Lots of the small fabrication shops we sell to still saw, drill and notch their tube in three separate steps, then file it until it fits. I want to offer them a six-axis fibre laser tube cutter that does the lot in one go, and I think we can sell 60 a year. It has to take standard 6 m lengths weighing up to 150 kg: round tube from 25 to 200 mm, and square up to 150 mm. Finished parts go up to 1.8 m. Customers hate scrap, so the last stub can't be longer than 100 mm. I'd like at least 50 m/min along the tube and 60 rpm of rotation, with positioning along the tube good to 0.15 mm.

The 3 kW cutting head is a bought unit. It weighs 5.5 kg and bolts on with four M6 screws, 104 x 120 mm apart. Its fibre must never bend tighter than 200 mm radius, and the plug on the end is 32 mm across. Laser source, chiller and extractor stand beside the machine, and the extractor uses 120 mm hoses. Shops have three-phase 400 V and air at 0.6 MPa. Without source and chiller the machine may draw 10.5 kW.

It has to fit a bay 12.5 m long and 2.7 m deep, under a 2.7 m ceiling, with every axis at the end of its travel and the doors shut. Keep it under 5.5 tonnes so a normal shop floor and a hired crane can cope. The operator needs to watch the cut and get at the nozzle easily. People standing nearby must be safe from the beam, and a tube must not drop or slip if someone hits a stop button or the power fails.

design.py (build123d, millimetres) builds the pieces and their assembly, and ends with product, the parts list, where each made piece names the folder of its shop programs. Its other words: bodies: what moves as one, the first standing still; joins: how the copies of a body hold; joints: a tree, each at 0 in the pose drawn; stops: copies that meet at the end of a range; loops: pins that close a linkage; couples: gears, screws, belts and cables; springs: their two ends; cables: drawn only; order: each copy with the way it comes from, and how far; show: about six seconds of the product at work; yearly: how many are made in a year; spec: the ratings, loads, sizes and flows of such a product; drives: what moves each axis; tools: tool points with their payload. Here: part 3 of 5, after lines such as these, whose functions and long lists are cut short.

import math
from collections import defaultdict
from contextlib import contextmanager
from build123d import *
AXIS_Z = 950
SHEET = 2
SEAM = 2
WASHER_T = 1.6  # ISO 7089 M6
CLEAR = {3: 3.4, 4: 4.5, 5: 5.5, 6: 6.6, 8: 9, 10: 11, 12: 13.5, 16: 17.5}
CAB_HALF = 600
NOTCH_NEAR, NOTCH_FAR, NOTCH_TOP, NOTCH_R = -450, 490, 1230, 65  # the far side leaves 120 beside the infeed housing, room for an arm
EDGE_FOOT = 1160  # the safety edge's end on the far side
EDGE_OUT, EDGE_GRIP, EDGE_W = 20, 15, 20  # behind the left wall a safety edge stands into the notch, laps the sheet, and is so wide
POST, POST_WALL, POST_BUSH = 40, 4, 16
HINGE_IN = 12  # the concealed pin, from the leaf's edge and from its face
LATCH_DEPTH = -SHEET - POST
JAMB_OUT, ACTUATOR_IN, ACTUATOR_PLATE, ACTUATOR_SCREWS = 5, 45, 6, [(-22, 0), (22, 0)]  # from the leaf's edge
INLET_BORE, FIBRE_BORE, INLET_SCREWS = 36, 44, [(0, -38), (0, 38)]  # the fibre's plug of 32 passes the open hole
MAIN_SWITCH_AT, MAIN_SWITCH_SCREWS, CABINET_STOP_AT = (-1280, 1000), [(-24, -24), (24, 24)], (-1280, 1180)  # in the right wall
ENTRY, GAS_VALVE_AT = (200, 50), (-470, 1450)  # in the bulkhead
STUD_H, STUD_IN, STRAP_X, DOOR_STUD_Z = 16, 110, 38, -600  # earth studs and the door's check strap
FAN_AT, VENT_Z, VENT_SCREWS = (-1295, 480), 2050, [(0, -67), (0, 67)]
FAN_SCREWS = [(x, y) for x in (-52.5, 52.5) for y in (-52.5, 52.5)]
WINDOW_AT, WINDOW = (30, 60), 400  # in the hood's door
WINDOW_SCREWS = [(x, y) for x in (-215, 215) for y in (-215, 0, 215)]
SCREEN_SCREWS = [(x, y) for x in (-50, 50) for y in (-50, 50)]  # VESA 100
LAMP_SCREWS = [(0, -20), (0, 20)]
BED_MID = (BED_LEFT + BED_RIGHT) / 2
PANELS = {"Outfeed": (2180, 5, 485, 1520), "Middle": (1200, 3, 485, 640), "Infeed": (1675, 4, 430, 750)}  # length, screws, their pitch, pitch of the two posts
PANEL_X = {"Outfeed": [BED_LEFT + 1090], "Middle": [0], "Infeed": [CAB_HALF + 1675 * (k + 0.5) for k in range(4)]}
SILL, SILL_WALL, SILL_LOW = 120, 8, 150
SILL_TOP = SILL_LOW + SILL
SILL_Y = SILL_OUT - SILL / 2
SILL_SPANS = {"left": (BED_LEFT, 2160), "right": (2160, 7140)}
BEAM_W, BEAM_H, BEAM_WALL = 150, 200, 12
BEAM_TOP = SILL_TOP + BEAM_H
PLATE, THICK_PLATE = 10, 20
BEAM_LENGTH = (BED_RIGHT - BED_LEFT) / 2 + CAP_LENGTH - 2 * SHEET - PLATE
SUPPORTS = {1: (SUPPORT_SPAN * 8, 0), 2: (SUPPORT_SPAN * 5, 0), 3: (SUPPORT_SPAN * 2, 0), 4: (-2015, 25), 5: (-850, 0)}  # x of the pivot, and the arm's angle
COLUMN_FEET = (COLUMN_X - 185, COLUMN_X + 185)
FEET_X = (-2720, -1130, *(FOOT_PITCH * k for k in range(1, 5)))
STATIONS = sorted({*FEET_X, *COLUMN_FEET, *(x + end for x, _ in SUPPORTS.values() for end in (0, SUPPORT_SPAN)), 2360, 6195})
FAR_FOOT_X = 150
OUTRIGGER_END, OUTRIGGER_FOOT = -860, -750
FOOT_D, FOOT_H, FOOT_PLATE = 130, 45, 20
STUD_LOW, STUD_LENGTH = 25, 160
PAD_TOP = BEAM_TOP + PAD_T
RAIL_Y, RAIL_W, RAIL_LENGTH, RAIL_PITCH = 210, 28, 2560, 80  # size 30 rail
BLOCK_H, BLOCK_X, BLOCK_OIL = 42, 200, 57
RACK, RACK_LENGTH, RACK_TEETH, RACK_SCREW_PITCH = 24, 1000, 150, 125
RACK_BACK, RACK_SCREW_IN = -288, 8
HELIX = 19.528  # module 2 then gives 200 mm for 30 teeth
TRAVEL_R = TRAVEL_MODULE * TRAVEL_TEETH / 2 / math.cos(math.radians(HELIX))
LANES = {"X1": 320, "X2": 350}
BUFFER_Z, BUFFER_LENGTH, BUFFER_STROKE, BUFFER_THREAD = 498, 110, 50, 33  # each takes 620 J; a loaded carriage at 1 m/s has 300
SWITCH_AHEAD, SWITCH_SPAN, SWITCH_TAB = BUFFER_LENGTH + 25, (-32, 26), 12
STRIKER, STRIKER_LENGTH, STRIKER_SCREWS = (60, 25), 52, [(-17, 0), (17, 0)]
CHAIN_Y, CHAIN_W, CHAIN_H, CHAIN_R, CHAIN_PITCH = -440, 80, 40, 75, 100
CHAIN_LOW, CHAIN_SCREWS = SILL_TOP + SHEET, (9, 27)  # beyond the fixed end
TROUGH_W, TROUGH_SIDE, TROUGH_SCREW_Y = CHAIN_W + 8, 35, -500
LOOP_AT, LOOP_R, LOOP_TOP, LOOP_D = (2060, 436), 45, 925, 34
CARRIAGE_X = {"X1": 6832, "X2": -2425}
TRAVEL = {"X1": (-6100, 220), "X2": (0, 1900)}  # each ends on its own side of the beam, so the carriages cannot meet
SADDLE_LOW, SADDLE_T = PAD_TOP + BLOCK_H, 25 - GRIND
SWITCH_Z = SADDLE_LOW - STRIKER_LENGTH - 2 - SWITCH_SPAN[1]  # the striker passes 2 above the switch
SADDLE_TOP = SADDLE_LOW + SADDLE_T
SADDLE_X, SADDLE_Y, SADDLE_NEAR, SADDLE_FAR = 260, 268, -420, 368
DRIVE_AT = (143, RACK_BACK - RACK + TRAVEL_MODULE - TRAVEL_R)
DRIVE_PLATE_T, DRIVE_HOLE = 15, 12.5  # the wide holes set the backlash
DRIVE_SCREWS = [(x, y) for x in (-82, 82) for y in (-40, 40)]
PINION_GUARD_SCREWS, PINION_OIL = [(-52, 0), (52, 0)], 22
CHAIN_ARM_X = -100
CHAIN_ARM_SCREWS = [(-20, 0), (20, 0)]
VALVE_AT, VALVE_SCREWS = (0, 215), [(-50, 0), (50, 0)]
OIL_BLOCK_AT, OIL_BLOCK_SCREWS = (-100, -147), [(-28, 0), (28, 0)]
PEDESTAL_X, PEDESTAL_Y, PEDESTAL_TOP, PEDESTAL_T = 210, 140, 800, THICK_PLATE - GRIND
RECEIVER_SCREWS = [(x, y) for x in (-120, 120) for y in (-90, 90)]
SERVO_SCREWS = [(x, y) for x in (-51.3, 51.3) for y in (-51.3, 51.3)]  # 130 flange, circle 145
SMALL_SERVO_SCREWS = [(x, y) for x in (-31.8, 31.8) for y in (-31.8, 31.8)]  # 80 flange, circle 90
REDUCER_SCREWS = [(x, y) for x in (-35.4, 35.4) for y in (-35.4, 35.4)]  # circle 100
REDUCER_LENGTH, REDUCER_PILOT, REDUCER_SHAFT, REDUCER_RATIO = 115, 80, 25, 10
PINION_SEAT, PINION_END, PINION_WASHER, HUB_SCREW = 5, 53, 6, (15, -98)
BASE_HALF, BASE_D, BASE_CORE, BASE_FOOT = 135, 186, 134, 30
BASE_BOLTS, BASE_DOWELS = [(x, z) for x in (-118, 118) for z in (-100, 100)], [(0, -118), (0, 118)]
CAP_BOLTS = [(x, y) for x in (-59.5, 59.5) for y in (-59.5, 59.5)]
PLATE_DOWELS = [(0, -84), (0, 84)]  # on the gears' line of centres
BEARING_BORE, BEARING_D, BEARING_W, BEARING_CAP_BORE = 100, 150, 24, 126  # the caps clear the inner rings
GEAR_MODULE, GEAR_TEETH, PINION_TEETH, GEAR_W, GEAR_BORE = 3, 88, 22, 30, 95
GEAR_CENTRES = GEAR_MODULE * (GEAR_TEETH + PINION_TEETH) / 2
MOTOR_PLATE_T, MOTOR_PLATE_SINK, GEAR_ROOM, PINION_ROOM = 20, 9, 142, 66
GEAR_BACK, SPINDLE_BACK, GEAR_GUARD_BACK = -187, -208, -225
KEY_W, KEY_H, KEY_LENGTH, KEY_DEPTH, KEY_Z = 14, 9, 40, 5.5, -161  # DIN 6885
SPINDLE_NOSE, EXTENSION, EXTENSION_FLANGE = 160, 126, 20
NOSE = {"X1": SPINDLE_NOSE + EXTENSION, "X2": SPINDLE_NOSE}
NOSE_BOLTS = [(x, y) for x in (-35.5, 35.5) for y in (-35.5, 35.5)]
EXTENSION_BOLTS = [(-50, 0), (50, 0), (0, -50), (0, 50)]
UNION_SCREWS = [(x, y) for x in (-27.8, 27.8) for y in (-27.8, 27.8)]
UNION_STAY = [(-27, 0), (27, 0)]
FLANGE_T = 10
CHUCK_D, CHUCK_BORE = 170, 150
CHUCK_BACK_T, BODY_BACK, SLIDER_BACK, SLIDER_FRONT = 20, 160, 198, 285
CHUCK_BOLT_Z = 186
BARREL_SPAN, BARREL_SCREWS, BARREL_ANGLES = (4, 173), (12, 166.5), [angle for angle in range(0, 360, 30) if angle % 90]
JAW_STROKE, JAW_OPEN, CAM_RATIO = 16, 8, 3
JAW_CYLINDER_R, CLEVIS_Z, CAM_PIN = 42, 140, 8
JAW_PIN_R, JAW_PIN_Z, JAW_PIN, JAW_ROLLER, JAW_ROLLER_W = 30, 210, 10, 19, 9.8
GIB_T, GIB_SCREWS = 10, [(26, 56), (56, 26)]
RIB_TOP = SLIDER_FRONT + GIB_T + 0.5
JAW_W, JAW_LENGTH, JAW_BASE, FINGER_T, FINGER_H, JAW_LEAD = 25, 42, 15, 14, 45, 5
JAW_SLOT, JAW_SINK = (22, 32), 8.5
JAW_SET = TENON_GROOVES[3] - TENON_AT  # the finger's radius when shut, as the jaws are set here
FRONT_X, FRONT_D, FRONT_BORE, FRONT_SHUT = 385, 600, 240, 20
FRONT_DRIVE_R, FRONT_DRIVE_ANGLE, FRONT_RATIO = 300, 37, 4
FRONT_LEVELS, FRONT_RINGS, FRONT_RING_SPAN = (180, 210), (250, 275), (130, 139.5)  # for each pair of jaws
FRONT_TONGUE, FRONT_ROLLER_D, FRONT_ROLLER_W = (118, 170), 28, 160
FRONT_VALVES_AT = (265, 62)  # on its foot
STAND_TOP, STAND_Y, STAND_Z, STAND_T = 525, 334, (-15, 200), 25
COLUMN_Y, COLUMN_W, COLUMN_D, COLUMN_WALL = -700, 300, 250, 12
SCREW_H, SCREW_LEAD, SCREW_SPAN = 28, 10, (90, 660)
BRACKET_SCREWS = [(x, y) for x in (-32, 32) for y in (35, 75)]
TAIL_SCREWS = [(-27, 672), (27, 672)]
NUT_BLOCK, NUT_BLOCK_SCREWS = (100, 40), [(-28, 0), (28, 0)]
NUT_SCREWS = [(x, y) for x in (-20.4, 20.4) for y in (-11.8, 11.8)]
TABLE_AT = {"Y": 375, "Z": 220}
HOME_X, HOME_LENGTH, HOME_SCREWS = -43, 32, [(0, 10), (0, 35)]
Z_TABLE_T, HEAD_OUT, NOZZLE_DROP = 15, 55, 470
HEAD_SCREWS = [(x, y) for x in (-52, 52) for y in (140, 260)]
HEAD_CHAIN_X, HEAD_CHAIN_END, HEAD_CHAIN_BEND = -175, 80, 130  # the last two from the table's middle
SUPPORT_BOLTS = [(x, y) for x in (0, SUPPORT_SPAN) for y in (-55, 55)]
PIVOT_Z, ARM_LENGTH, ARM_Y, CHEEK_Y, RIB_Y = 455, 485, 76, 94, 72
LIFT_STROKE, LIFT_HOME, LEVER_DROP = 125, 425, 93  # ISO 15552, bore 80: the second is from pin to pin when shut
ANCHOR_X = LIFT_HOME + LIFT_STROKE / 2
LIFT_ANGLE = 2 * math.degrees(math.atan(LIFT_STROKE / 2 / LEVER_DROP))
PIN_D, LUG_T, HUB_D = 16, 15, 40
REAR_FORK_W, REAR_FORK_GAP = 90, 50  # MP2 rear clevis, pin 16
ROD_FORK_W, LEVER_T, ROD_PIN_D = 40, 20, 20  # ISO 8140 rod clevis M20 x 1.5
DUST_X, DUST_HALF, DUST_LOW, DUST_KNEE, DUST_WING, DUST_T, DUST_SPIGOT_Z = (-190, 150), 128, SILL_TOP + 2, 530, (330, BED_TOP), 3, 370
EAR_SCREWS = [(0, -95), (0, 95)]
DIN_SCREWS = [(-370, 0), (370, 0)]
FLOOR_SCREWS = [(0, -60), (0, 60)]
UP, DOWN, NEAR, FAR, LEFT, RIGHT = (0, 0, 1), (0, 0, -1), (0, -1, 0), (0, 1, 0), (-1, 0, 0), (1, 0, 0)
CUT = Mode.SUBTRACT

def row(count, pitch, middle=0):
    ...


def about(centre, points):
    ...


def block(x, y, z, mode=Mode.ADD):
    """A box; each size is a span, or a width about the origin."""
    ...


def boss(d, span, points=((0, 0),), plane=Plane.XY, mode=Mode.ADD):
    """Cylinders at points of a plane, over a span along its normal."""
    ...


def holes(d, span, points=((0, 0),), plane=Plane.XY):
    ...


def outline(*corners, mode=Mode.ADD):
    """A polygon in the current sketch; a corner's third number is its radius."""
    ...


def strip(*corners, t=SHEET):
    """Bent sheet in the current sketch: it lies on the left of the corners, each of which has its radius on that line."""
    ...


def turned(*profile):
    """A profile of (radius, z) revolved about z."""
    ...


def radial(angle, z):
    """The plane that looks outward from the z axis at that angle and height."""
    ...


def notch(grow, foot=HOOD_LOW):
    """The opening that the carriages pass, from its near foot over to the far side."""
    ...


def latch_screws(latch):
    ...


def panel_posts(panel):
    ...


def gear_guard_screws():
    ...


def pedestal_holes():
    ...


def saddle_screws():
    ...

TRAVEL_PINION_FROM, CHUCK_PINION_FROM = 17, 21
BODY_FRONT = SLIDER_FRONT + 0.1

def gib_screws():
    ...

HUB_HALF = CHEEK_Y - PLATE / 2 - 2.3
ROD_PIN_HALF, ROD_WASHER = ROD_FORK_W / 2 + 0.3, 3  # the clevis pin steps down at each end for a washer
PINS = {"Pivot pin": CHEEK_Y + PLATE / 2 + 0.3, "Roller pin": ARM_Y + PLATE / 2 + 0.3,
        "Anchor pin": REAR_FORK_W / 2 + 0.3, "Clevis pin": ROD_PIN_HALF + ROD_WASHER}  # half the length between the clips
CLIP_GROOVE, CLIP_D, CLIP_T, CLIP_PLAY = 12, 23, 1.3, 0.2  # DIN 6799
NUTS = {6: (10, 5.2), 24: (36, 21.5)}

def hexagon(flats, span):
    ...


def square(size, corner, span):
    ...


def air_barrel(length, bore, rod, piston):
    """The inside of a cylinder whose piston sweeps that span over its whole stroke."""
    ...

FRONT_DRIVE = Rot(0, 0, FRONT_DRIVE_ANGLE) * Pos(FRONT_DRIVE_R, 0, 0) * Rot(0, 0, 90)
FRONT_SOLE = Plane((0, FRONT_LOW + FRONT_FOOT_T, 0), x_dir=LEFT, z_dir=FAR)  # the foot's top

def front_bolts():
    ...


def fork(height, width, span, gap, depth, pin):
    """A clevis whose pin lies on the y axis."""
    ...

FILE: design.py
def make_lift_cylinder():
    with BuildPart() as barrel:  # ISO 15552, from its rear pin
        fork(32, REAR_FORK_W, (-16, 36), REAR_FORK_GAP, 22, PIN_D)
        square(94, 8, (36, 80))
        square(88, 14, (80, 250))
        square(94, 8, (250, 289))
        air_barrel(289, 80, 25, (85, 120 + LIFT_STROKE))
    return barrel.part


def make_lift_piston():
    with BuildPart() as rod:  # from the pin of its clevis
        fork(ROD_FORK_W, ROD_FORK_W, (-80, 25), LEVER_T + 0.3, 40, ROD_PIN_D)
        boss(25, (120 - LIFT_HOME, -80))
        boss(79.9, (85 - LIFT_HOME, 120 - LIFT_HOME))
    return rod.part


def make_bush():
    with BuildPart() as bush:
        turned((8, -20), (10.5, -20), (11.025, -19), (11.025, 0), (14, 0), (14, 2), (8, 2))
    return bush.part


def make_clip():
    with BuildPart() as clip:
        boss(CLIP_D, (0, CLIP_T))
        holes(CLIP_GROOVE, (0, CLIP_T))
        block((0, CLIP_D), 10.5, (0, CLIP_T), CUT)
    return clip.part


def make_buffer(d, length, thread):
    with BuildPart() as buffer:
        boss(d, (0, length))
        boss(thread, (-2 * thread, 0))
    return buffer.part


def make_shock_absorber():
    body, head = BUFFER_THREAD / 2, BUFFER_LENGTH - 12
    with BuildPart() as absorber:
        turned((0, -60), (body, -60), (body, 0), (21, 0), (21, 14), (body, 14), (body, head - BUFFER_STROKE), (5, head - BUFFER_STROKE), (5, head), (12.5, head), (12.5, BUFFER_LENGTH), (0, BUFFER_LENGTH))
    return absorber.part


def make_limit_switch():
    with BuildPart() as switch:
        boss(12, SWITCH_SPAN)
        hexagon(17, (0, 4))
    return switch.part


def make_home_switch():
    with BuildPart() as switch:
        block(16, (0, 43), (0, 4))
        block(16, (-HOME_LENGTH, 0), (0, 18))
        holes(CLEAR[5], (0, 4), HOME_SCREWS)
    return switch.part


def make_ball_screw():
    start, end = SCREW_SPAN
    with BuildPart() as screw:
        turned((0, 29), (6, 29), (6, 55), (7.5, 55), (7.5, start), (10, start), (10, end), (7.5, end), (7.5, end + 18), (0, end + 18))
    return screw.part


def screw_covers(axis):
    """From the bearing to the nut, on either side of it."""
    half = NUT_BLOCK[1] / 2
    return {f"{axis} inner screw cover": (SCREW_SPAN[0], TABLE_AT[axis] - half - 10), f"{axis} outer screw cover": (SCREW_SPAN[1] + 2, TABLE_AT[axis] + half)}


def make_screw_cover(name):
    """A telescoping spiral of spring strip."""
    start, end = screw_covers(name[0])[name]
    with BuildPart() as cover:
        turned((14.5, start), (16, start), (19, end), (17.5, end))
    return cover.part


def make_ball_nut():
    with BuildPart() as nut:
        boss(58, (0, 10))
        block(58, 44, (0, 10), Mode.INTERSECT)
        boss(35.97, (-38, 0))
        holes(20.06, (-38, 10))
        holes(CLEAR[5], (0, 10), NUT_SCREWS)
    return nut.part


def make_motor_bracket():
    axis = Plane((0, 0, SCREW_H), x_dir=RIGHT, z_dir=FAR)
    with BuildPart() as bracket:
        block(80, (0, SCREW_SPAN[0]), (0, 20))
        block(52, (0, SCREW_SPAN[0]), (0, 52))
        block(82, (-12, 0), (SCREW_H - 41, SCREW_H + 41))
        block(44, (0, 56), (6, 52), CUT)  # open over the coupling
        holes(44, (-12, 0), plane=axis)
        holes(70, (-12, -8), plane=axis)
        holes(28, (56, SCREW_SPAN[0]), plane=axis)
        holes(22.06, (68, 86), plane=axis)
        holes(6, (-12, 0), SMALL_SERVO_SCREWS, axis)
        holes(CLEAR[6], (0, 20), BRACKET_SCREWS)
    return bracket.part


def make_thrust_bearings():
    with BuildPart() as rings:  # the pair's inner rings between collar and lock nut
        turned((7.5, 58), (13, 58), (13, 67.95), (11, 67.95), (11, 86.05), (13, 86.05), (13, SCREW_SPAN[0]), (7.5, SCREW_SPAN[0]))
    return rings.part


def make_tail_support():
    with BuildPart() as support:
        span = (SCREW_SPAN[1] + 2, SCREW_SPAN[1] + 22)
        block(70, span, (0, 20))
        block(42, span, (0, 48))
        holes(22.06, (-span[1], -span[0]), [(0, SCREW_H)], Plane.XZ)
        holes(CLEAR[6], (0, 20), TAIL_SCREWS)
    return support.part


def make_coupling():
    with BuildPart() as coupling:
        turned((9.5, 3), (20, 3), (20, 20), (17, 20), (17, 34), (20, 34), (20, 51), (6, 51), (6, 26), (9.5, 26))
    return coupling.part


def make_cutting_head():
    """From the nozzle's tip; its lugs lie toward -y."""
    with BuildPart() as head:
        turned((0, 0), (2, 0), (12, 16), (14, 16), (14, 28), (22, 30), (22, 44), (30, 50), (38, 66), (38, 110), (0, 110))
        square(84, 8, (110, 370))
        block(70, (-HEAD_OUT, 0), (190, 350))
        for z in (130, 160, 190):  # window and lens drawers
            block(60, (0, 46), (z, z + 22))
        turned((0, 370), (26, 370), (26, 415), (16, 420), (16, 520), (8, 550), (0, 550))  # QBH socket and plug
        boss(12, (370, 392), [(-31, 22), (31, 22), (-31, -22), (31, -22)])  # water, gas and control ports
        for x, y in HEAD_SCREWS:
            block((0, x * 1.2), (-HEAD_OUT, 8 - HEAD_OUT), (NOZZLE_DROP - y - 12, NOZZLE_DROP - y + 12))
        holes(CLEAR[6], (0, HEAD_OUT), [(x, NOZZLE_DROP - y) for x, y in HEAD_SCREWS], Plane.XZ)
    return head.part


def chain_span(axis):
    """Where the chain is fixed, and where it bends; a link stays straight at both ends of the travel."""
    arm, side = CARRIAGE_X[axis] + CHAIN_ARM_X, math.copysign(1, CARRIAGE_X[axis])
    return arm + sum(TRAVEL[axis]) / 2, arm + side * (CHAIN_PITCH + max(side * end for end in TRAVEL[axis]) / 2)


def chain_screws(axis):
    return [(chain_span(axis)[0] - math.copysign(x, CARRIAGE_X[axis]), CHAIN_Y) for x in CHAIN_SCREWS]


def trough_span(axis, raised):
    """The low trough guides the lower run; the raised one carries the upper run beyond the fixed end."""
    side, (fixed, bend) = math.copysign(1, CARRIAGE_X[axis]), chain_span(axis)
    inward, outward = sorted(TRAVEL[axis], reverse=side < 0)
    ends = (CARRIAGE_X[axis] + CHAIN_ARM_X + inward - side * 45, fixed - side * 55) if raised else (fixed - side * 45, bend + outward / 2 + side * (CHAIN_R + CHAIN_H + 30))
    return tuple(sorted(ends))


def trough_screws(axis, raised):
    start, end = trough_span(axis, raised)
    count = max(2, math.ceil((end - start) / 1000))
    return [(round(x), TROUGH_SCREW_Y) for x in row(count, (end - start - 200) / (count - 1), (start + end) / 2)]


def make_trough(axis, raised):
    span, floor, half = trough_span(axis, raised), raised * 2 * CHAIN_R, TROUGH_W / 2
    with BuildPart() as trough:
        with Locations((0, CHAIN_Y)):
            block(span, TROUGH_W, (floor, floor + TROUGH_SIDE))
            block(span, TROUGH_W - 2 * SHEET, (floor + SHEET, floor + TROUGH_SIDE), CUT)
        with Locations(*[(x, CHAIN_Y) for x, _ in trough_screws(axis, raised)]):
            block(30, (TROUGH_SCREW_Y - CHAIN_Y - 10, half), (0, SHEET))
            if raised:
                block(30, (-half, SHEET - half), (0, floor))
                block(30, (half - SHEET, half), (0, floor))
        holes(CLEAR[6], (0, SHEET), trough_screws(axis, raised) + chain_screws(axis))
    return trough.part


def make_chain(lower, upper):
    """An enclosed cable chain from its bend back along -x."""
    middle = CHAIN_R + CHAIN_H / 2
    with BuildPart() as chain:
        for wall, mode in ((0, Mode.ADD), (5, CUT)):
            with BuildSketch(Plane.XZ):
                strip((-lower, wall), (middle - wall, wall, middle - wall - 1), (middle - wall, 2 * middle - wall, middle - wall - 1), (-upper, 2 * middle - wall), t=CHAIN_H - 2 * wall)
            extrude(amount=CHAIN_W / 2 - wall, both=True, mode=mode)
        with Locations(*[(-x, 0, CHAIN_H) for x in range(CHAIN_PITCH, int(lower), CHAIN_PITCH)]):
            block(6, CHAIN_W, CHAIN_H, CUT)  # the gaps between links
        block((-lower - 38, -lower), CHAIN_W, (0, 4))
        holes(CLEAR[6], (0, 4), [(-lower - x, 0) for x in CHAIN_SCREWS])
    return chain.part


def make_bed_chain(axis):
    fixed, bend = chain_span(axis)
    return make_chain(abs(bend - fixed), abs(bend - CARRIAGE_X[axis] - CHAIN_ARM_X) + 35)


def make_head_chain():
    return make_chain(HEAD_CHAIN_BEND + HEAD_CHAIN_END, HEAD_CHAIN_BEND + 35)


def make_chain_end():
    with BuildPart() as end:
        block(70, CHAIN_W - 10, (0.1, 12))
        holes(6, (0, 12), CHAIN_ARM_SCREWS)
    return end.part


def valve_box_screws():
    return [(LOOP_AT[0] + x, SILL_Y + 20) for x in (-60, 60)]


def make_valve_box():
    with BuildPart() as box:
        block(180, (-45, 40), (0, 120))
        block(180, (0, 75), (0, 4))
        holes(LOOP_D, (100, 120), [(-LOOP_R, 0), (LOOP_R, 0)])
        holes(CLEAR[6], (0, 4), [(x - LOOP_AT[0], y - LOOP_AT[1]) for x, y in valve_box_screws()])
    return box.part


def make_conduit_loop():
    height = LOOP_TOP - LOOP_D / 2 - LOOP_R - SILL_TOP
    with BuildPart() as conduit:
        with BuildLine(Plane.XZ):
            Line((-LOOP_R, 100), (-LOOP_R, height))
            ThreePointArc((-LOOP_R, height), (0, height + LOOP_R), (LOOP_R, height))
            Line((LOOP_R, height), (LOOP_R, 100))
        with BuildSketch(Plane.XY.offset(100)), Locations((-LOOP_R, 0)):
            Circle(LOOP_D / 2)
            Circle(LOOP_D / 2 - 2.5, mode=CUT)
        sweep()
    return conduit.part

def make_jaw_valves():
    with BuildPart() as valves:
        block(120, 70, (0, 4))
        block(80, 70, (0, 30))
        with Locations((-20, 0), (20, 0)):  # for each pair of jaws a valve, check valves, a pressure switch, a regulator and a gauge
            block(27, 70, (30, 65))
            boss(26, (65, 100), [(0, -15)])
            boss(36, (-45, -35), [(0, 50)], Plane.XZ)
        holes(CLEAR[6], (0, 4), VALVE_SCREWS)
    return valves.part


def make_oil_distributor():
    with BuildPart() as distributor:
        block(70, 20, (0, 4))
        block(40, 20, (0, 30))
        holes(CLEAR[6], (0, 4), OIL_BLOCK_SCREWS)
    return distributor.part


def make_air_receiver():
    with BuildPart() as tank:
        boss(150, (-190, 190), [(0, 100)], Plane.YZ)
        fillet(tank.edges().filter_by(GeomType.CIRCLE), 45)
        with Locations((-120, 0), (120, 0)):
            block(30, 210, (0, 4))
            block(30, 80, (0, 45))
        holes(CLEAR[6], (0, 4), RECEIVER_SCREWS)
    return tank.part


def make_floor_unit(bowls):
    """An air service unit with two bowls, or an oil pump with one."""
    with BuildPart() as unit:
        block(80, 140, (0, 4))
        block((34, 40), 90, (0, 200))
        block((-30, 40), 90, (150, 200))
        with Locations(*[(0, y) for y in row(bowls, 46)]):
            boss(60 / bowls + 10, (40, 150))
            boss(32, (200, 240))
        boss(40, (-45, -30), [(0, 175)], Plane.YZ)
        holes(CLEAR[6], (0, 4), FLOOR_SCREWS)
    return unit.part


def make_hinge_fixed():
    with BuildPart() as leaf:
        with BuildSketch():
            wall = SHEET - HINGE_IN
            outline((-3, 0), (-3, 26, 6), (27, 26, 6), (27, wall), (21, wall), (21, 20, 2), (3, 20, 2), (3, 0))
            Circle(6)
        extrude(amount=-25)
        block((21, 31), (wall, wall + 4), 70)
        boss(6, (0, 25.2))
        boss(10, (25.2, 28))
    return leaf.part


def make_hinge_moving():
    with BuildPart() as leaf:
        boss(12, (0, 25))
        block((-25, 6), (SHEET - HINGE_IN, -3), (0, 25))
        holes(6.1, (0, 25))
    return leaf.part


def make_latch(latch):
    """A swing-handle lock: the leaf's outside lies on z = 0."""
    width, height = latch[2:]
    with BuildPart() as case:
        with BuildSketch():
            RectangleRounded(width, height, 4)
        extrude(amount=8)
        block(width - 10, height - 34, (-18, 0))
        block(width - 14, height - 36, (4, 8), CUT)
        block(width - 18, (30 - height / 2, height / 2 - 20), (4, 9))  # handle
        boss(9, (4, 8), [(0, 24 - height / 2)])  # key cylinder
        holes(10.06, (-18, -2))
        holes(14, (-8, -2))
        holes(4, (0, 7), latch_screws(latch))
    return case.part


def make_latch_spindle():
    with BuildPart() as spindle:
        boss(10, (LATCH_DEPTH, -3))
        boss(13, (-7.9, -2.1))
        square(7.8, 1, (LATCH_DEPTH - 3.8, LATCH_DEPTH))
        holes(5, (LATCH_DEPTH - 4, LATCH_DEPTH + 9))
    return spindle.part


def make_inlet(reach, bore=INLET_BORE):
    neck = bore / 2
    with BuildPart() as inlet:
        with BuildSketch():
            outline((0, -72, 10), (34, 0, 28), (0, 72, 10), (-34, 0, 28))
        extrude(amount=6)
        turned((0, -8), (neck - 0.3, -8), (neck - 0.3, 0), (neck + 3, 0), (neck + 3, 16), (neck, 20), (0, 20))
        if reach:
            turned((0, 20), (17, 20), (17, 30), (27, 30), (27, 48), (19, 52), (19, reach - 6), (16, reach), (0, reach))
        holes(bore - 7, (-8, reach + 20))
        holes(CLEAR[6], (0, 6), INLET_SCREWS)
    return inlet.part


def make_fibre_inlet():
    """One of two halves, which close round the fibre once its plug is through."""
    whole = make_inlet(0, FIBRE_BORE)
    with BuildPart() as half:
        add(whole)
        block(100, (-100, 0.05), 100, CUT)
    return half.part


def make_fibre_hanger():
    with BuildPart() as balancer:
        boss(6, (-8, 0))
        boss(16, (0, 14))
        boss(70, (-15, 15), [(0, 45)], Plane.YZ)
    return balancer.part


def make_safety_edge():
    with BuildPart() as edge:
        with BuildSketch(Plane.YZ):
            outline(*notch(-EDGE_OUT, EDGE_FOOT), *notch(EDGE_GRIP, EDGE_FOOT)[::-1])
        extrude(amount=EDGE_W)
    return edge.part


def make_hood_tape():
    with BuildPart() as tape:  # under the hood's floor, on the flat of the bed cover
        block(2 * (CAB_HALF - SHEET), (NOTCH_FAR, NOTCH_FAR + 15), (-SEAM, 0))
    return tape.part


def make_window():
    with BuildPart() as pane:
        with BuildSketch():
            RectangleRounded(WINDOW + 60, WINDOW + 60, 10)
        extrude(amount=6)
        holes(7, (0, 6), WINDOW_SCREWS)
    return pane.part


def make_vent_filter():
    with BuildPart() as vent:
        square(148, 4, (0, 22))
        block(120, 120, (0, 16), CUT)
        with Locations(*[(0, y) for y in row(8, 14)]):
            block(116, 9, (16, 22), CUT)
        holes(4, (0, 10), VENT_SCREWS)
    return vent.part


def make_brush_entry():
    with BuildPart() as entry:
        block(ENTRY[0] + 16, 90, (0, 4))
        block(ENTRY[0] + 10, ENTRY[1] + 10, (0, 10))
        block(*ENTRY, (0, 10), CUT)
        holes(CLEAR[6], (0, 4), INLET_SCREWS)
    return entry.part


def make_valve():
    with BuildPart() as valve:
        block(50, 90, (0, 4))
        square(50, 4, (0, 90))
        holes(CLEAR[6], (0, 4), INLET_SCREWS)
    return valve.part


def make_main_switch():
    with BuildPart() as switch:
        square(64, 3, (0, 10))
        boss(45, (-60, 18))
        block(12, 56, (18, 36))
        holes(4, (0, 8), MAIN_SWITCH_SCREWS)
    return switch.part


def make_stud_plate():
    with BuildPart() as plate:
        square(40, 3, (0, 3))
        hexagon(NUTS[6][0], (3, 11))
        boss(6, (0, STUD_H))
    return plate.part


def make_gland():
    with BuildPart() as gland:
        boss(12, (-7, 0))
        hexagon(17, (0, 22))
        holes(7, (-7, 22))
    return gland.part


def make_eared_unit(width, depth, fins=0):
    """A drive, filter or controller on two screws; z stands out from the plate."""
    with BuildPart() as unit:
        block(width, 210, (0, 3))
        block(width, 165, (0, depth))
        for y, length in ((-50, 45), (0, 25), (45, 35)):  # motor, encoder and supply plugs
            block(16, (y - length / 2, y + length / 2), (depth, depth + 12))
        for x in row(fins, 8):
            block((x - 2, x + 2), 165, (8, 45), CUT)
        holes(CLEAR[5], (0, 3), EAR_SCREWS)
    return unit.part


def make_din_rail():
    with BuildPart() as rail:  # EN 60715, 35 x 7.5
        block(780, 27, (0, 7.5))
        block(780, 35, (6.5, 7.5))
        block(780, 25, (1, 7.5), CUT)
        holes(CLEAR[5], (0, 1), DIN_SCREWS)
    return rail.part


def make_din_unit(width, height, depth):
    with BuildPart() as unit:
        block(width, height, (2, depth * 0.7))
        block(width, height * 0.55, (2, depth))
        block(width, 35, (6.4, 7.5), CUT)
        block(width, 34, (0, 7.5), CUT)
        with Locations((0, -19.7), (0, 19.7)):  # frees the two catches
            block(width, 2, (0, 22), CUT)
        with Locations((0, -16.5), (0, 16.5)):
            block(width, 2, (7, 22), CUT)
        holes(5, (depth * 0.7 - 6, depth), [(x, y * height * 0.39) for x in row(max(2, width // 15), 12) for y in (-1, 1)])  # terminal screws
    return unit.part


def make_duct():
    with BuildPart() as duct:
        block(780, 40, (0, 60))
        block(780, 36, (3, 60), CUT)
        with Locations(*[(x, 0) for x in row(19, 40)]):
            block(14, 40, (15, 60), CUT)
        holes(CLEAR[5], (0, 3), DIN_SCREWS)
    return duct.part


def make_spacer():
    with BuildPart() as spacer:
        hexagon(5.5, (0, 12))
        boss(3, (-5, 0))
        holes(3, (4, 12))
    return spacer.part


def make_fan():
    with BuildPart() as fan:
        square(120, 4, (0, 38))
        holes(114, (0, 38))
        boss(50, (2, 38))
        with PolarLocations(0, 4, 45):
            block((0, 58), 6, (34, 38))
        with PolarLocations(38, 7), Locations(Pos(0, 0, 17) * Rot(40, 0, 0)):
            Box(32, 26, 2)
        holes(4, (0, 12), FAN_SCREWS)
    return fan.part


def make_screen():
    with BuildPart() as screen:
        with BuildSketch():
            RectangleRounded(340, 420, 12)
        extrude(amount=35)
        block(300, 380, (33, 35), CUT)
        holes(4, (0, 10), SCREEN_SCREWS)
    return screen.part


def make_stop_button():
    with BuildPart() as button:
        turned((0, -45), (11, -45), (11, 0), (15, 0), (15, 14), (20, 16), (20, 28, 5), (0, 28))
    return button.part


def make_lamp():
    with BuildPart() as lamp:
        block(40, 60, (0, 30))
        for k in range(3):
            boss(50, (-30 - 42 * k, -70 - 42 * k), [(0, 28)], Plane.XZ)
        boss(46, (-20, -160), [(0, 28)], Plane.XZ)
        holes(4, (0, 10), LAMP_SCREWS)
    return lamp.part


def make_door_switch():
    with BuildPart() as switch:
        block(25, (-12, 12), (0, 3))
        block((-12, 18), (12, 70), (0, 25))
        holes(CLEAR[8], (0, 3))
    return switch.part


def make_door_actuator():
    with BuildPart() as actuator:
        block(60, 40, (0, 3))
        block(30, 40, (0, POST - ACTUATOR_PLATE - 2))  # stands 2 from the switch
        holes(CLEAR[4], (0, 3), ACTUATOR_SCREWS)
    return actuator.part


# Fitting, step by step: each step gives its copies their places, their body and their turn in the order

PLACES, BODIES, STEPS = defaultdict(list), defaultdict(list), [[]]
JOINS, JOINTS, STOPS, LOOPS, COUPLES, SPRINGS, DRIVES = [], [], [], [], [], [], []
BUFFERS, STUDS, STOP_BUTTONS, DOOR_SWITCHES = {}, {}, {}, {}
FLIP, ROUND = Rot(180, 0, 0), Rot(0, 0, 180)
PAST_POSTS = [(0, 0, 100), (0, 50, 0), (0, 0, 600)]  # the way between bed gussets and cover posts


def frame(origin, x, z):
    return Plane(origin, x_dir=x, z_dir=z).location


def point(place, *local):
    return [round(v, 3) for v in (place * Pos(*local)).position]


def way(place, local=UP):
    return [round(v, 6) for v in (place * Pos(*local)).position - place.position]


def approach(come, travel):
    return {"from": list(come), "travel": travel} if travel else {"path": [list(move) for move in come]}


def copy(piece, place, body):
    PLACES[piece].append(place)
    BODIES[body].append(name := f"{piece}-{len(PLACES[piece])}")
    return name


def put(piece, *places, on="frame", come=None, travel=300):
    """Copies of one piece; they come along their own z unless told otherwise."""
    names = [copy(piece, place, on) for place in places]
    STEPS[-1].append({"put": names[:], **approach(come or way(places[0]), travel)})
    return names


def put_unit(*parts, come, travel=300):
    names = [copy(*part) for part in parts]
    STEPS[-1].append({"put": names, **approach(come, travel)})
    return names


def screw(size, place, points=((0, 0),), z=0, on="frame", kind="Cap screw"):
    return put(f"{kind} {size}", *[place * Pos(x, y, z) for x, y in points], on=on, travel=int(size.split("x")[1]) + 5)


def button(size, place, points=((0, 0),), z=0, on="frame"):
    return screw(size, place, points, z, on, "Button screw")


@contextmanager
def aside(name, come, travel):
    STEPS.append([])
    yield
    steps = STEPS.pop()
    STEPS[-1] += [{"group": name, "steps": steps}, {"put": [f"@{name}"], **approach(come, travel)}]


def join(kind, copies, others):
    JOINS.extend([a, b, kind] for a in copies for b in others)
    return copies


def weld(copies, others):
    return join("weld", copies, others)


def joint(name, kind, on, place, axis=UP, **more):
    JOINTS.append({"name": name, "type": kind, "on": on, "moves": name, "at": point(place, 0, 0, 0), "axis": way(place, axis), **more})


def fit_stud(name, place, piece, on="frame", travel=100):
    weld(put("Stud plate", place, on=on, travel=travel), piece)
    STUDS[name] = [(on, Vector(point(place, 0, 0, z))) for z in (STUD_H + 30, STUD_H)]


def fit_stop_button(name, place, come=None, travel=100):
    """On a sheet whose outside lies on z = 0."""
    put("Stop button", place, travel=100)
    put("Stop button nut", place * FLIP * Pos(0, 0, SHEET), come=come, travel=travel)
    STOP_BUTTONS[name] = point(place, 0, 0, -45)


def buffer_places():
    """Each buffer post's face, with z toward the striker."""
    reach = STRIKER[0] / 2 + BUFFER_LENGTH
    return [(axis, end, frame((CARRIAGE_X[axis] + end + side * reach, LANES[axis], 0), UP, (-side, 0, 0))) for axis in TRAVEL for side, end in zip((-1, 1), TRAVEL[axis])]


def switch_place(face):
    return face * frame((SWITCH_Z, 0, SWITCH_AHEAD), UP, RIGHT)


def panel_places(panel, side):
    return [Pos(x, 0, 0) * Rot(0, 0, 90 + 90 * side) for x in PANEL_X[panel] if side > 0 or panel != "Middle"]


def fit_bed():
    middle, sills = SILL_LOW + SILL / 2, {}

    def sill(x, side):
        return sills[side, x > SILL_SPANS["left"][1]]

    def lay_sill(name, side):
        sills[side, False] = put(f"{name} left sill", Pos(0, side * SILL_Y, middle))
        sills[side, True] = weld(put(f"{name} right sill", Pos(0, side * SILL_Y, middle)), sills[side, False])

    feet = [(x, side * SILL_Y) for side in (-1, 1) for x in (*FEET_X, *(COLUMN_FEET if side < 0 else [FAR_FOOT_X]))] + [(x, OUTRIGGER_FOOT) for x in COLUMN_FEET]
    pads = put("Foot pad", *[Pos(x, y, 0) for x, y in feet])
    with aside("bed", UP, 400):  # MAG welds throughout
        lay_sill("Near", -1)
        members = {x: weld(put("Cross member", Pos(x, 0, middle)), sill(x, -1)) for x in STATIONS}
        lay_sill("Far", 1)
        for x in STATIONS:
            weld(members[x], sill(x, 1))
        outriggers = {x: weld(put("Outrigger", Pos(x, 0, middle)), sill(x, -1)) for x in COLUMN_FEET}
        for x in COLUMN_FEET:
            weld(put("Column pad", Pos(x, COLUMN_Y, SILL_TOP)), outriggers[x])
        fit_stud("bed", frame((COLUMN_FEET[0] - SILL / 2, OUTRIGGER_FOOT, middle), UP, LEFT), outriggers[COLUMN_FEET[0]])
        for x, y in feet:
            weld(put("Foot plate", Pos(x, y, SILL_LOW - FOOT_PLATE), come=DOWN, travel=60), outriggers[x] if y == OUTRIGGER_FOOT else sill(x, y / SILL_Y))
        beams = {}
        for side in (-1, 1):
            for end in (-1, 1):
                crossed = [x for x in STATIONS if (x - BED_MID) * end > 0]
                beams[side, end] = weld(put("Bed beam", Pos(BED_MID + end * BEAM_LENGTH / 2, side * RAIL_Y, SILL_TOP + BEAM_H / 2)), [members[x][0] for x in crossed])
                gussets = put("Bed gusset", *[Pos(x, side * (RAIL_Y + BEAM_W / 2), SILL_TOP) * Rot(0, 0, 90 - 90 * side) for x in crossed])
                for gusset, x in zip(gussets, crossed):
                    weld([gusset], beams[side, end] + members[x])
            weld(beams[side, 1], beams[side, -1])
        for end, name in ((-1, "Left"), (1, "Right")):
            pad = weld(put(f"{name} rack pad", Pos(BED_MID + end * RAIL_LENGTH, 0, BEAM_TOP)), beams[-1, end])
            weld(put("Datum strip", Pos(BED_MID + end * RAIL_LENGTH, 0, PAD_TOP)), pad)
            weld(put("Rail pad", Pos(BED_MID + end * RAIL_LENGTH, RAIL_Y, BEAM_TOP)), beams[1, end])
            weld(put("Bed end plate", Pos(BED_MID + end * (BEAM_LENGTH + PLATE / 2), 0, 0)), beams[-1, end] + beams[1, end])
        for side in (-1, 1):
            weld(put("Chuck stand", *[Pos(FRONT_X - z, 0, 0) * Rot(0, 0, 90 - 90 * side) for z in STAND_Z], come=(0, side, 0)), beams[side, -1])
        for axis, _, face in buffer_places():
            x = face.position.X - THICK_PLATE * (way(face)[0] > 0)
            post = weld(put("Infeed buffer post" if axis == "X1" else "Outfeed buffer post", Pos(x, 0, 0)), beams[1, math.copysign(1, x - BED_MID)])
            weld(put("Switch tab", switch_place(face)), post)
        for x in row(2, 2 * (CAB_HALF - SHEET) - THICK_PLATE):
            weld(put("Hood bracket", Pos(x, 0, 0)), sill(x, -1))
        for side in (-1, 1):
            places = [place * Pos(x, 0, 0) for panel in PANELS for place in panel_places(panel, side) for x in panel_posts(panel)]
            for foot, post, place in zip(put("Post foot", *[place * Pos(0, 0, SILL_TOP) for place in places]), put("Cover post", *places), places):
                weld([foot], [post, *sill(place.position.X, side)])
        studs = put("Foot stud", *[Pos(x, y, STUD_LOW) for x, y in feet], come=DOWN, travel=70)
        put("Foot nut", *[Pos(x, y, SILL_LOW - FOOT_PLATE) * FLIP for x, y in feet], travel=110)
    for pad, stud in zip(pads, studs):
        join("press", [stud], [pad])
    for x in row(4, RAIL_LENGTH, BED_MID):
        put("Bed rail", Pos(x, -RAIL_Y, PAD_TOP), Pos(x, RAIL_Y, PAD_TOP))
    screw("M8x30", Pos(BED_MID, 0, PAD_TOP + 14), [(x, y) for y in (-RAIL_Y, RAIL_Y) for x in row(4 * RAIL_LENGTH // RAIL_PITCH, RAIL_PITCH)])
    for x in row(10, RACK_LENGTH, BED_MID):
        put("Rack", Pos(x, DRIVE_AT[1] + TRAVEL_R, PAD_TOP))
    screw("M6x30", Pos(BED_MID, RACK_BACK - RACK_SCREW_IN, PAD_TOP + RACK - 7), [(x, 0) for x in row(10 * RACK_LENGTH // RACK_SCREW_PITCH, RACK_SCREW_PITCH)])
    with aside("dust box", UP, 500):
        chute = put("Dust chute", Pos())
        chute += weld(put("Dust chute", Pos(sum(DUST_X), 0, 0) * ROUND), chute)
        walls = weld(put("Dust box side", Pos(DUST_X[0] - DUST_T, 0, 0)) + put("Dust box end", Pos(DUST_X[1], 0, 0)), chute)
        weld(put("Fume spigot", frame((DUST_X[1] + DUST_T, 0, DUST_SPIGOT_Z), UP, RIGHT)), walls[1:])
    join("rests", walls, beams[-1, -1] + beams[1, -1])
    for axis, name in (("X1", "Infeed"), ("X2", "Outfeed")):
        for kind in ("guide", "support"):
            put(f"{name} {kind} trough", Pos(0, 0, SILL_TOP), come=PAST_POSTS, travel=0)
        screw("M6x10", Pos(0, 0, CHAIN_LOW), trough_screws(axis, 0) + trough_screws(axis, 1))


def fit_pin(piece, place, on):
    half = PINS[piece]
    put(piece, place, on=on, travel=2 * half + 8)
    if piece == "Clevis pin":
        for end in (place, place * FLIP):
            put("Washer M16", end * Pos(0, 0, ROD_PIN_HALF), on=on, travel=12)
    put("E-clip", *[place * Pos(0, 0, z) for z in (half, -half - CLIP_T)], on=on, come=way(place, LEFT), travel=30)


def fit_support(number):
    x, angle = SUPPORTS[number]
    arm, roller, barrel, rod = (f"{part} {number}" for part in ("support", "roller", "lift barrel", "lift rod"))
    base, across = Pos(x, 0, SILL_TOP + PLATE), frame((0, 0, 0), DOWN, FAR)
    pivot = Pos(x, 0, PIVOT_Z) * Rot(0, -angle, 0)
    lever = pivot * Rot(0, 90 + LIFT_ANGLE / 2, 0)
    eye, anchor = (pivot * Pos(-LIFT_STROKE / 2, 0, -LEVER_DROP)).position, Vector(x + ANCHOR_X, 0, PIVOT_Z - LEVER_DROP)
    line = (eye - anchor).normalized()
    with aside(arm, UP, 500):
        plate = put("Support base", base * Pos(0, 0, -PLATE))
        weld(put("Pivot lug", base * Pos(0, -CHEEK_Y, 0), base * Pos(0, CHEEK_Y, 0)) + put("Anchor lug", *[base * Pos(ANCHOR_X, y, 0) for y in row(2, REAR_FORK_GAP - LUG_T - 0.6)]), plate)
        weld(put("Support rib", base * Pos(0, -RIB_Y, 0), base * Pos(0, RIB_Y, 0)), plate)
        cylinder = put_unit(("Lift cylinder", frame(anchor, Vector(FAR).cross(line), line), barrel), ("Lift piston", frame(eye, Vector(FAR).cross(line), line), rod), come=UP)
        with aside(f"{arm} arm", UP, 300):
            hub = put("Support hub", pivot * across, on=arm)
            weld(put("Support lever", lever, on=arm, come=FAR), hub)
            for side in (-1, 1):
                weld(put("Support arm", pivot * Pos(0, side * ARM_Y, 0), on=arm, come=(0, side, 0)), hub)
            for turn in (Pos(), FLIP):
                join("press", put("Bush", pivot * across * turn * Pos(0, 0, HUB_HALF), on=arm), hub)
            put("Support roller", pivot * Pos(ARM_LENGTH, 0, 0) * across, on=roller, come=UP)
            fit_pin("Roller pin", pivot * Pos(ARM_LENGTH, 0, 0) * across, arm)
        fit_pin("Pivot pin", Pos(x, 0, PIVOT_Z) * across, "frame")
        fit_pin("Anchor pin", Pos(anchor) * across, "frame")
        fit_pin("Clevis pin", Pos(eye) * across, arm)
    put("Cap screw M8x20", *[base * Pos(*at) for at in SUPPORT_BOLTS[:2]], come=[(0, 0, 25), (-100, 0, 0), (0, 0, 400)], travel=0)
    screw("M8x20", base, SUPPORT_BOLTS[2:])
    joint(arm, "hinge", "frame", pivot, NEAR, range=[-angle, round(LIFT_ANGLE - angle, 2)])
    joint(roller, "hinge", arm, pivot * Pos(ARM_LENGTH, 0, 0), NEAR)
    joint(barrel, "hinge", "frame", Pos(anchor), NEAR)
    joint(rod, "slide", barrel, Pos(anchor + line * 270), line)
    LOOPS.append({"between": [rod, arm], "at": list(eye), "axis": NEAR})
    DRIVES.append({"joint": arm, "by": cylinder, "rated": 250, "peak": 335, "speed": 60})  # 0.6 and 0.8 MPa on the rod's side


def fit_gearmotor(plate, t, pinion, face, phase, sockets, power, on, name):
    """Reducer, pinion and servo on their plate; z of the face runs along the output shaft."""
    output, rotor, back = f"{name} pinion", f"{name} rotor", face * Pos(0, 0, -REDUCER_LENGTH) * FLIP * Rot(0, 0, sockets)
    shaft, behind = face * Rot(0, 0, phase), way(back)
    put(*plate, on=on)
    reducer = put_unit(("Reducer case", face, on), ("Reducer output", shaft, output), ("Reducer input", face, rotor), come=behind)
    screw(f"M8x{t + 15}", face, REDUCER_SCREWS, t, on, "Flat screw")
    wheel = put(pinion, shaft, on=output)
    put("Shaft washer", face * Pos(0, 0, PINION_END), on=output)
    button("M10x25", face, z=PINION_END + PINION_WASHER, on=output)
    motor = put_unit((f"{power} stator", back, on), (f"{power} rotor", back, rotor), (f"{power} encoder", back * Pos(0, 0, 125), on), come=behind)
    screw("M8x25", back, SERVO_SCREWS, 12, on)
    put("Cap screw M5x16", face * frame((HUB_SCREW[0], 4, HUB_SCREW[1]), RIGHT, FAR), on=rotor, travel=100)
    join("clamp", reducer[2:], motor[1:2])
    joint(output, "hinge", on, face)
    joint(rotor, "hinge", on, back, DOWN)
    COUPLES.append({"follows": rotor, "drive": output, "ratio": REDUCER_RATIO, "between": [reducer[2], reducer[1]], "unit": True})
    return wheel, motor[:2]


def fit_chuck(axis, nose):
    """Built and tried on the bench, then bolted on. Pair 1 lies along x of the nose, pair 2 along y."""
    pushed, left, out = CAM_RATIO * (JAW_STROKE - JAW_OPEN), CAM_RATIO * JAW_OPEN, way(nose)
    cams, pairs = [f"{axis} grip 1", f"{axis} grip 2"], [[nose * Rot(0, 0, angle + turn) for turn in (0, 180)] for angle in (0, 90)]
    jaws = [(f"{axis} jaw {k}", cam, place * Pos(JAW_OPEN, 0, 0)) for k, (cam, place) in enumerate(((cam, place) for cam, pair in zip(cams, pairs) for place in pair), 1)]
    pin = frame((JAW_PIN_R, 0, JAW_PIN_Z), UP, FAR)
    with aside(f"{axis} chuck", out, 400):
        put("Chuck back", nose, on=axis)
        for cam, pair in zip(cams, pairs):
            for place in pair:
                seat = place * Pos(JAW_CYLINDER_R, 0, CHUCK_BACK_T)
                cylinder = put_unit(("Jaw cylinder", seat, axis), ("Jaw piston", seat * Pos(0, 0, pushed), cam), come=out)
            joint(cam, "slide", axis, nose * Pos(0, 0, 70), range=[-pushed, left])
            STOPS.extend({"joint": cam, "at": end, "between": cylinder} for end in (-pushed, left))
            DRIVES.append({"joint": cam, "by": cylinder, "rated": 2100, "peak": 2800, "speed": 60})  # both cylinders of the pair, at 0.6 and 0.8 MPa
        for piece, cam, pair in zip(("Rear cam plate", "Front cam plate"), cams, pairs):
            put(piece, pair[0] * Pos(0, 0, pushed), on=cam)
            for piston, place in zip(BODIES[cam][:2], pair):
                join("press", put("Cam pin", place * frame((JAW_CYLINDER_R, -10, CLEVIS_Z + pushed), UP, FAR), on=cam, travel=100), [piston])
        for jaw, _, place in jaws:
            put("Jaw roller", place * pin * Pos(0, 0, -JAW_ROLLER_W / 2), on=jaw, travel=100)
        put("Chuck barrel", nose, on=axis)
        put("Chuck body", nose, on=axis)
        for angle in BARREL_ANGLES:
            button("M6x20", nose * radial(angle, 0).location, [(z, 0) for z in BARREL_SCREWS], CHUCK_D / 2, axis)
        for jaw, cam, place in jaws:
            slider = put("Jaw slider", place, on=jaw)
            join("press", put("Jaw pin", place * pin * Pos(0, 0, -16), on=jaw, travel=120), slider)
            joint(jaw, "slide", axis, place * Pos(50, 0, 240), RIGHT)
            LOOPS.append({"between": [cam, jaw], "type": "slot", "at": point(place * pin, 0, 0, 0), "axis": way(place * pin), "along": way(place, Vector(1, 0, CAM_RATIO).normalized())})
        put("Gib plate", nose * Pos(0, 0, BODY_FRONT), on=axis)
        screw("M8x25", nose, gib_screws(), BODY_FRONT + GIB_T, axis)
        for jaw, _, place in jaws:
            put("Jaw", place * Pos(JAW_SET, 0, RIB_TOP), on=jaw)
            screw("M8x20", place, [(JAW_SET + JAW_SLOT[0], 0)], RIB_TOP + JAW_BASE - JAW_SINK, jaw)
    put("Cap screw M8x200", *[nose * Pos(x, y, CHUCK_BOLT_Z) for x, y in NOSE_BOLTS], on=axis, travel=400)


FRONT = frame((FRONT_X, 0, AXIS_Z), NEAR, LEFT)
FRONT_FACE_PLATE = FRONT * FRONT_DRIVE * Pos(0, 0, -DRIVE_PLATE_T)
FRONT_VALVES = FRONT * FRONT_SOLE.location * Pos(*FRONT_VALVES_AT) * Rot(0, 0, 90)


def fit_front_chuck():
    """It centres and turns the tube beside the beam, in step with the infeed chuck, which feeds the tube through its rollers."""
    stroke, parts, pairs = (FRONT_BORE - FRONT_SHUT) / 2, [("Front chuck housing", FRONT, "frame"), ("Front chuck rotor", FRONT, "A3")], ("rear", "front")
    joint("A3", "hinge", "frame", FRONT, DOWN)
    for pair, name in enumerate(pairs):
        ring = f"A3 ring {pair + 1}"
        parts.append((f"Front chuck {name} ring", FRONT, ring))
        joint(ring, "hinge", "A3", FRONT * Pos(0, 0, sum(FRONT_RING_SPAN) / 2))
        for turn, jaw in ((0, f"A3 grip {pair + 1}"), (180, f"A3 jaw {pair + 1}")):
            place = FRONT * Rot(0, 0, 90 * pair + turn) * Pos(FRONT_BORE / 2, 0, 0)
            roller = place * frame((FRONT_ROLLER_D / 2, 0, FRONT_LEVELS[pair]), UP, FAR)
            parts += [(f"Front chuck {name} jaw", place, jaw), ("Front chuck roller", roller, f"{jaw} roller")]
            joint(jaw, "slide", "A3", place * Pos(sum(FRONT_TONGUE) / 2, 0, 150), RIGHT, **({} if turn else {"range": [-stroke, 0]}))
            joint(f"{jaw} roller", "hinge", jaw, roller)
    rotor = put_unit(*parts, come=UP, travel=900)[1]
    screw("M12x55", FRONT * FRONT_SOLE.location, front_bolts())
    for pair, name in enumerate(pairs):
        grip, ring, first, second = f"A3 grip {pair + 1}", f"Front chuck {name} ring-1", f"Front chuck {name} jaw-1", f"Front chuck {name} jaw-2"
        COUPLES.append({"follows": f"A3 ring {pair + 1}", "drive": grip, "ratio": math.degrees(1 / FRONT_RINGS[pair]), "between": [ring, first], "unit": True})
        COUPLES.append({"follows": f"A3 jaw {pair + 1}", "drive": f"A3 ring {pair + 1}", "ratio": math.radians(FRONT_RINGS[pair]), "between": [second, ring], "unit": True})
        STOPS.extend({"joint": grip, "at": end, "between": [first, rotor]} for end in (-stroke, 0))
        DRIVES.append({"joint": grip, "by": [rotor, first], "rated": 3300, "peak": 4400, "speed": 100})  # two cylinders of 63 for the pair, at 0.6 and 0.8 MPa
    put("Jaw valves", FRONT_VALVES, come=[(0, 120, 0), (0, 0, 800)], travel=0)
    screw("M6x14", FRONT_VALVES, VALVE_SCREWS, 4)
    with aside("A3 drive", RIGHT, 400):
        pinion, motor = fit_gearmotor(("Chuck drive plate", FRONT_FACE_PLATE * FLIP), DRIVE_PLATE_T, "Front chuck pinion", FRONT_FACE_PLATE, 0, 180, "Chuck servo", "frame", "A3")
    screw("M10x35", FRONT_FACE_PLATE * FLIP, DRIVE_SCREWS)
    COUPLES.append({"follows": "A3 pinion", "drive": "A3", "ratio": FRONT_RATIO, "between": pinion + [rotor], "unit": True})
    DRIVES.append({"joint": "A3", "by": motor, "rated": 170, "peak": 510, "speed": 450})  # 4.8 N m x 10 x 4 x 0.9


def spindle_place(axis):
    return frame((CARRIAGE_X[axis], 0, AXIS_Z), *((NEAR, LEFT) if axis == "X1" else (FAR, RIGHT)))


def gear_place(axis):
    """The infeed chuck's motor lies on its far side, the outfeed chuck's on top."""
    return spindle_place(axis) * Rot(0, 0, 90 if axis == "X1" else 0)


def fit_spindle(axis, turn):
    place, drive = spindle_place(axis), gear_place(axis)
    front, rear, plate = way(place), way(place, DOWN), drive * Pos(0, 0, -BASE_HALF)
    base = put("Chuck base", place, on=axis)

    def bearing(side):
        seat = side * Pos(0, 0, BASE_HALF - BEARING_W)
        return put_unit(("Spindle bearing outer", seat, axis), ("Spindle bearing inner", seat, turn), come=rear, travel=400)

    with aside(f"{turn} shaft", front, 750):
        spindle = put("Spindle", place, on=turn)
        outer, inner = bearing(place)
        put("Bearing spacer", place, on=turn, come=rear, travel=400)
    join("press", [inner], spindle)
    join("press", [outer, bearing(place * FLIP)[0]], base)  # a push fit, kept by the shoulders and the preload
    cap = place * Pos(0, 0, BASE_HALF)
    if axis == "X1":
        with aside("nose sleeve", front, 100):
            flange = put("Sleeve flange", cap, on=axis)
            weld(put("Nose sleeve", cap * Pos(0, 0, FLANGE_T), on=axis), flange)
    else:
        put("Guard flange", cap, on=axis)
    screw("M8x25", cap, CAP_BOLTS, FLANGE_T, axis)
    if axis == "X1":
        with aside("spindle extension", front, 400):
            put("Spindle extension", place * Pos(0, 0, SPINDLE_NOSE), on=turn)
            for x, y in EXTENSION_BOLTS:
                put("Cap screw M8x35", place * Pos(x, y, SPINDLE_NOSE + EXTENSION_FLANGE), on=turn, come=[way(place, (0, 0, 40)), way(place, (x, y, 0))], travel=0)
    put("Gear key", place * radial(0, KEY_Z).location * Pos(0, 0, GEAR_BORE / 2 - KEY_DEPTH), on=turn)
    join("press", put("Base dowel", *[plate * Pos(x, y, -19) for x, y in PLATE_DOWELS], on=axis, come=rear, travel=40), base)
    with aside(f"{turn} drive", rear, 400):
        pinion, motor = fit_gearmotor(("Motor plate", plate), MOTOR_PLATE_T, "Chuck pinion", plate * Pos(0, GEAR_CENTRES, 0) * FLIP, 0, 0, "Chuck servo", axis, turn)
    screw("M8x25", plate * FLIP, CAP_BOLTS, MOTOR_PLATE_T - MOTOR_PLATE_SINK, axis)
    gear = put("Ring gear", place, on=turn, come=rear)
    put("Lock nut", place * Pos(0, 0, GEAR_BACK) * FLIP, on=turn)
    tail = drive * Pos(0, 0, SPINDLE_BACK)
    put_unit(("Union stator", tail, axis), ("Union rotor", tail, turn), come=rear)
    screw("M5x14", tail * FLIP, UNION_SCREWS, 5, turn)
    wall = drive * Pos(0, 0, GEAR_GUARD_BACK - SHEET)
    with aside(f"{turn} gear guard", rear, 200):
        band = put("Gear guard", plate, on=axis)
        weld(put("Gear guard back", wall, on=axis, come=rear), band)
    screw("M5x10", wall * FLIP, UNION_STAY, on=axis)
    for side in (-1, 1):
        button("M5x10", plate * frame((0, 0, 0), (0, side, 0), (side, 0, 0)), [(side * y, z) for y, z in gear_guard_screws()], GEAR_ROOM + SHEET, axis)
    joint(turn, "hinge", axis, Pos(CARRIAGE_X[axis], 0, AXIS_Z), RIGHT)
    fit_chuck(turn, place * Pos(0, 0, NOSE[axis]))
    COUPLES.append({"follows": f"{turn} pinion", "drive": turn, "ratio": front[0] * GEAR_TEETH / PINION_TEETH, "between": pinion + gear})
    DRIVES.append({"joint": turn, "by": motor, "rated": 170, "peak": 510, "speed": 450})  # 4.8 N m x 10 x 4 x 0.9

def fit_carriage(axis, turn):
    x, name = CARRIAGE_X[axis], "Infeed" if axis == "X1" else "Outfeed"
    top, low = Pos(x, 0, SADDLE_TOP), Pos(x, 0, SADDLE_LOW)
    side = math.copysign(1, x)
    joint(axis, "slide", "frame", low, RIGHT, range=list(TRAVEL[axis]), **({"after": {"support 4": -SUPPORTS[4][1]}} if axis == "X2" else {}))
    for along in (-side * BLOCK_X, side * BLOCK_X):
        put("Bed block", *[Pos(x + along, y, PAD_TOP) * Rot(0, 0, 180 * (along > 0)) for y in (-RAIL_Y, RAIL_Y)], on=axis, come=(side, 0, 0), travel=1100)
    with aside(f"{axis} saddle", UP, 300):
        saddle = put("Saddle", low, on=axis)
        walls = weld(put("Pedestal side", *[top * Pos(0, y, 0) for y in row(2, 2 * PEDESTAL_Y - 80)], on=axis), saddle)
        walls += weld(put("Pedestal end", *[top * Pos(e, 0, 0) * Rot(0, 0, 90) for e in row(2, 2 * PEDESTAL_X - 3 * PLATE)], on=axis), saddle + walls)
        pedestal = weld(put("Pedestal top", Pos(x, 0, PEDESTAL_TOP - PEDESTAL_T), on=axis), walls)
        striker = put("Striker", low * Pos(0, LANES[axis], 0), on=axis, come=DOWN)
        screw("M12x45", top, about((0, LANES[axis]), STRIKER_SCREWS), on=axis)
    screw("M10x40", top, saddle_screws(), on=axis)
    for _, end, face in (b for b in buffer_places() if b[0] == axis):
        STOPS.append({"joint": axis, "at": end, "between": striker + [BUFFERS[axis, end]]})
    face = low * Pos(*DRIVE_AT) * FLIP
    shear = (SADDLE_LOW - TRAVEL_PINION_FROM - PAD_TOP) * math.tan(math.radians(HELIX))
    phase = -90 - math.degrees((x + DRIVE_AT[0] + shear - BED_MID) / TRAVEL_R)
    with aside(f"{axis} drive", [(0, -20, 0), (0, -400, 0)], 0):
        pinion, motor = fit_gearmotor(("Drive plate", low * Pos(*DRIVE_AT)), DRIVE_PLATE_T, "Travel pinion", face, phase, 90, "Travel servo", axis, axis)
        put("Pinion guard", face * Pos(0, 0, DRIVE_PLATE_T), on=axis)
        put("Washer M6", *[face * Pos(x, y, DRIVE_PLATE_T + 8) for x, y in PINION_GUARD_SCREWS], on=axis)
        button("M6x20", face, PINION_GUARD_SCREWS, DRIVE_PLATE_T + 8 + WASHER_T, axis)
    screw("M10x40", top, about(DRIVE_AT, DRIVE_SCREWS), on=axis)
    rack = f"Rack-{int((x + DRIVE_AT[0] - BED_MID) // RACK_LENGTH) + 6}"
    COUPLES.append({"follows": f"{axis} pinion", "drive": axis, "ratio": -math.degrees(1 / TRAVEL_R), "between": pinion + [rack], "unit": True})  # it runs on from rack to rack
    DRIVES.append({"joint": axis, "by": motor, "rated": 1900, "peak": 5600, "speed": 1000})  # 6.4 N m x 10 x 0.95 on a radius of 31.8
    put("Oil distributor", top * Pos(*OIL_BLOCK_AT), on=axis, come=[(0, 0, 40), (0, -30, 0), (0, 0, 400)], travel=0)
    screw("M6x14", top, about(OIL_BLOCK_AT, OIL_BLOCK_SCREWS), 4, axis)
    put("Jaw valves", top * Pos(*VALVE_AT) * ROUND, on=axis)
    screw("M6x14", top, about(VALVE_AT, VALVE_SCREWS), 4, axis)
    with aside(f"{turn} spindle", UP, 500):
        fit_spindle(axis, turn)
    for dx, y in BASE_DOWELS:
        join("press", put("Base dowel", Pos(x + dx, y, PEDESTAL_TOP - 18), on=axis, come=[(0, 0, 55), (0, 4 * y, 0)], travel=0), pedestal)
    for dx, y in pedestal_holes():
        past_servo = [(2 * dx, 0, 0)] if axis == "X1" and dx < 0 < y else []
        put("Cap screw M12x45", Pos(x + dx, y, PEDESTAL_TOP + BASE_FOOT), on=axis, come=[(0, 0, 47), *past_servo, (0, 4 * y, 0)], travel=0)
    bracket = Pos(x + CHAIN_ARM_X, CHAIN_Y, CHAIN_LOW + CHAIN_H + 2 * CHAIN_R)
    put_unit((f"{name} chain", Pos(chain_span(axis)[1], CHAIN_Y, CHAIN_LOW) * Rot(0, 0, 90 - 90 * side), "frame"), (f"{name} chain end", bracket, axis), come=(side, 0, 0), travel=4000)
    screw("M6x14", Pos(0, 0, CHAIN_LOW + 4), chain_screws(axis))
    put("Chain arm", top * Pos(CHAIN_ARM_X, 0, 0), on=axis)
    screw("M6x14", top * Pos(CHAIN_ARM_X, 20 - SADDLE_Y, 4), CHAIN_ARM_SCREWS, on=axis)
    screw("M6x14", bracket, CHAIN_ARM_SCREWS, 16, axis)


def fit_buffers():
    for axis, end, face in buffer_places():
        BUFFERS[axis, end], = put("Buffer", face * Pos(BUFFER_Z, 0, 0), travel=90)
        put("Buffer nut", face * Pos(BUFFER_Z, 0, -THICK_PLATE) * FLIP, travel=60)
        put("Limit switch", switch_place(face), travel=150)
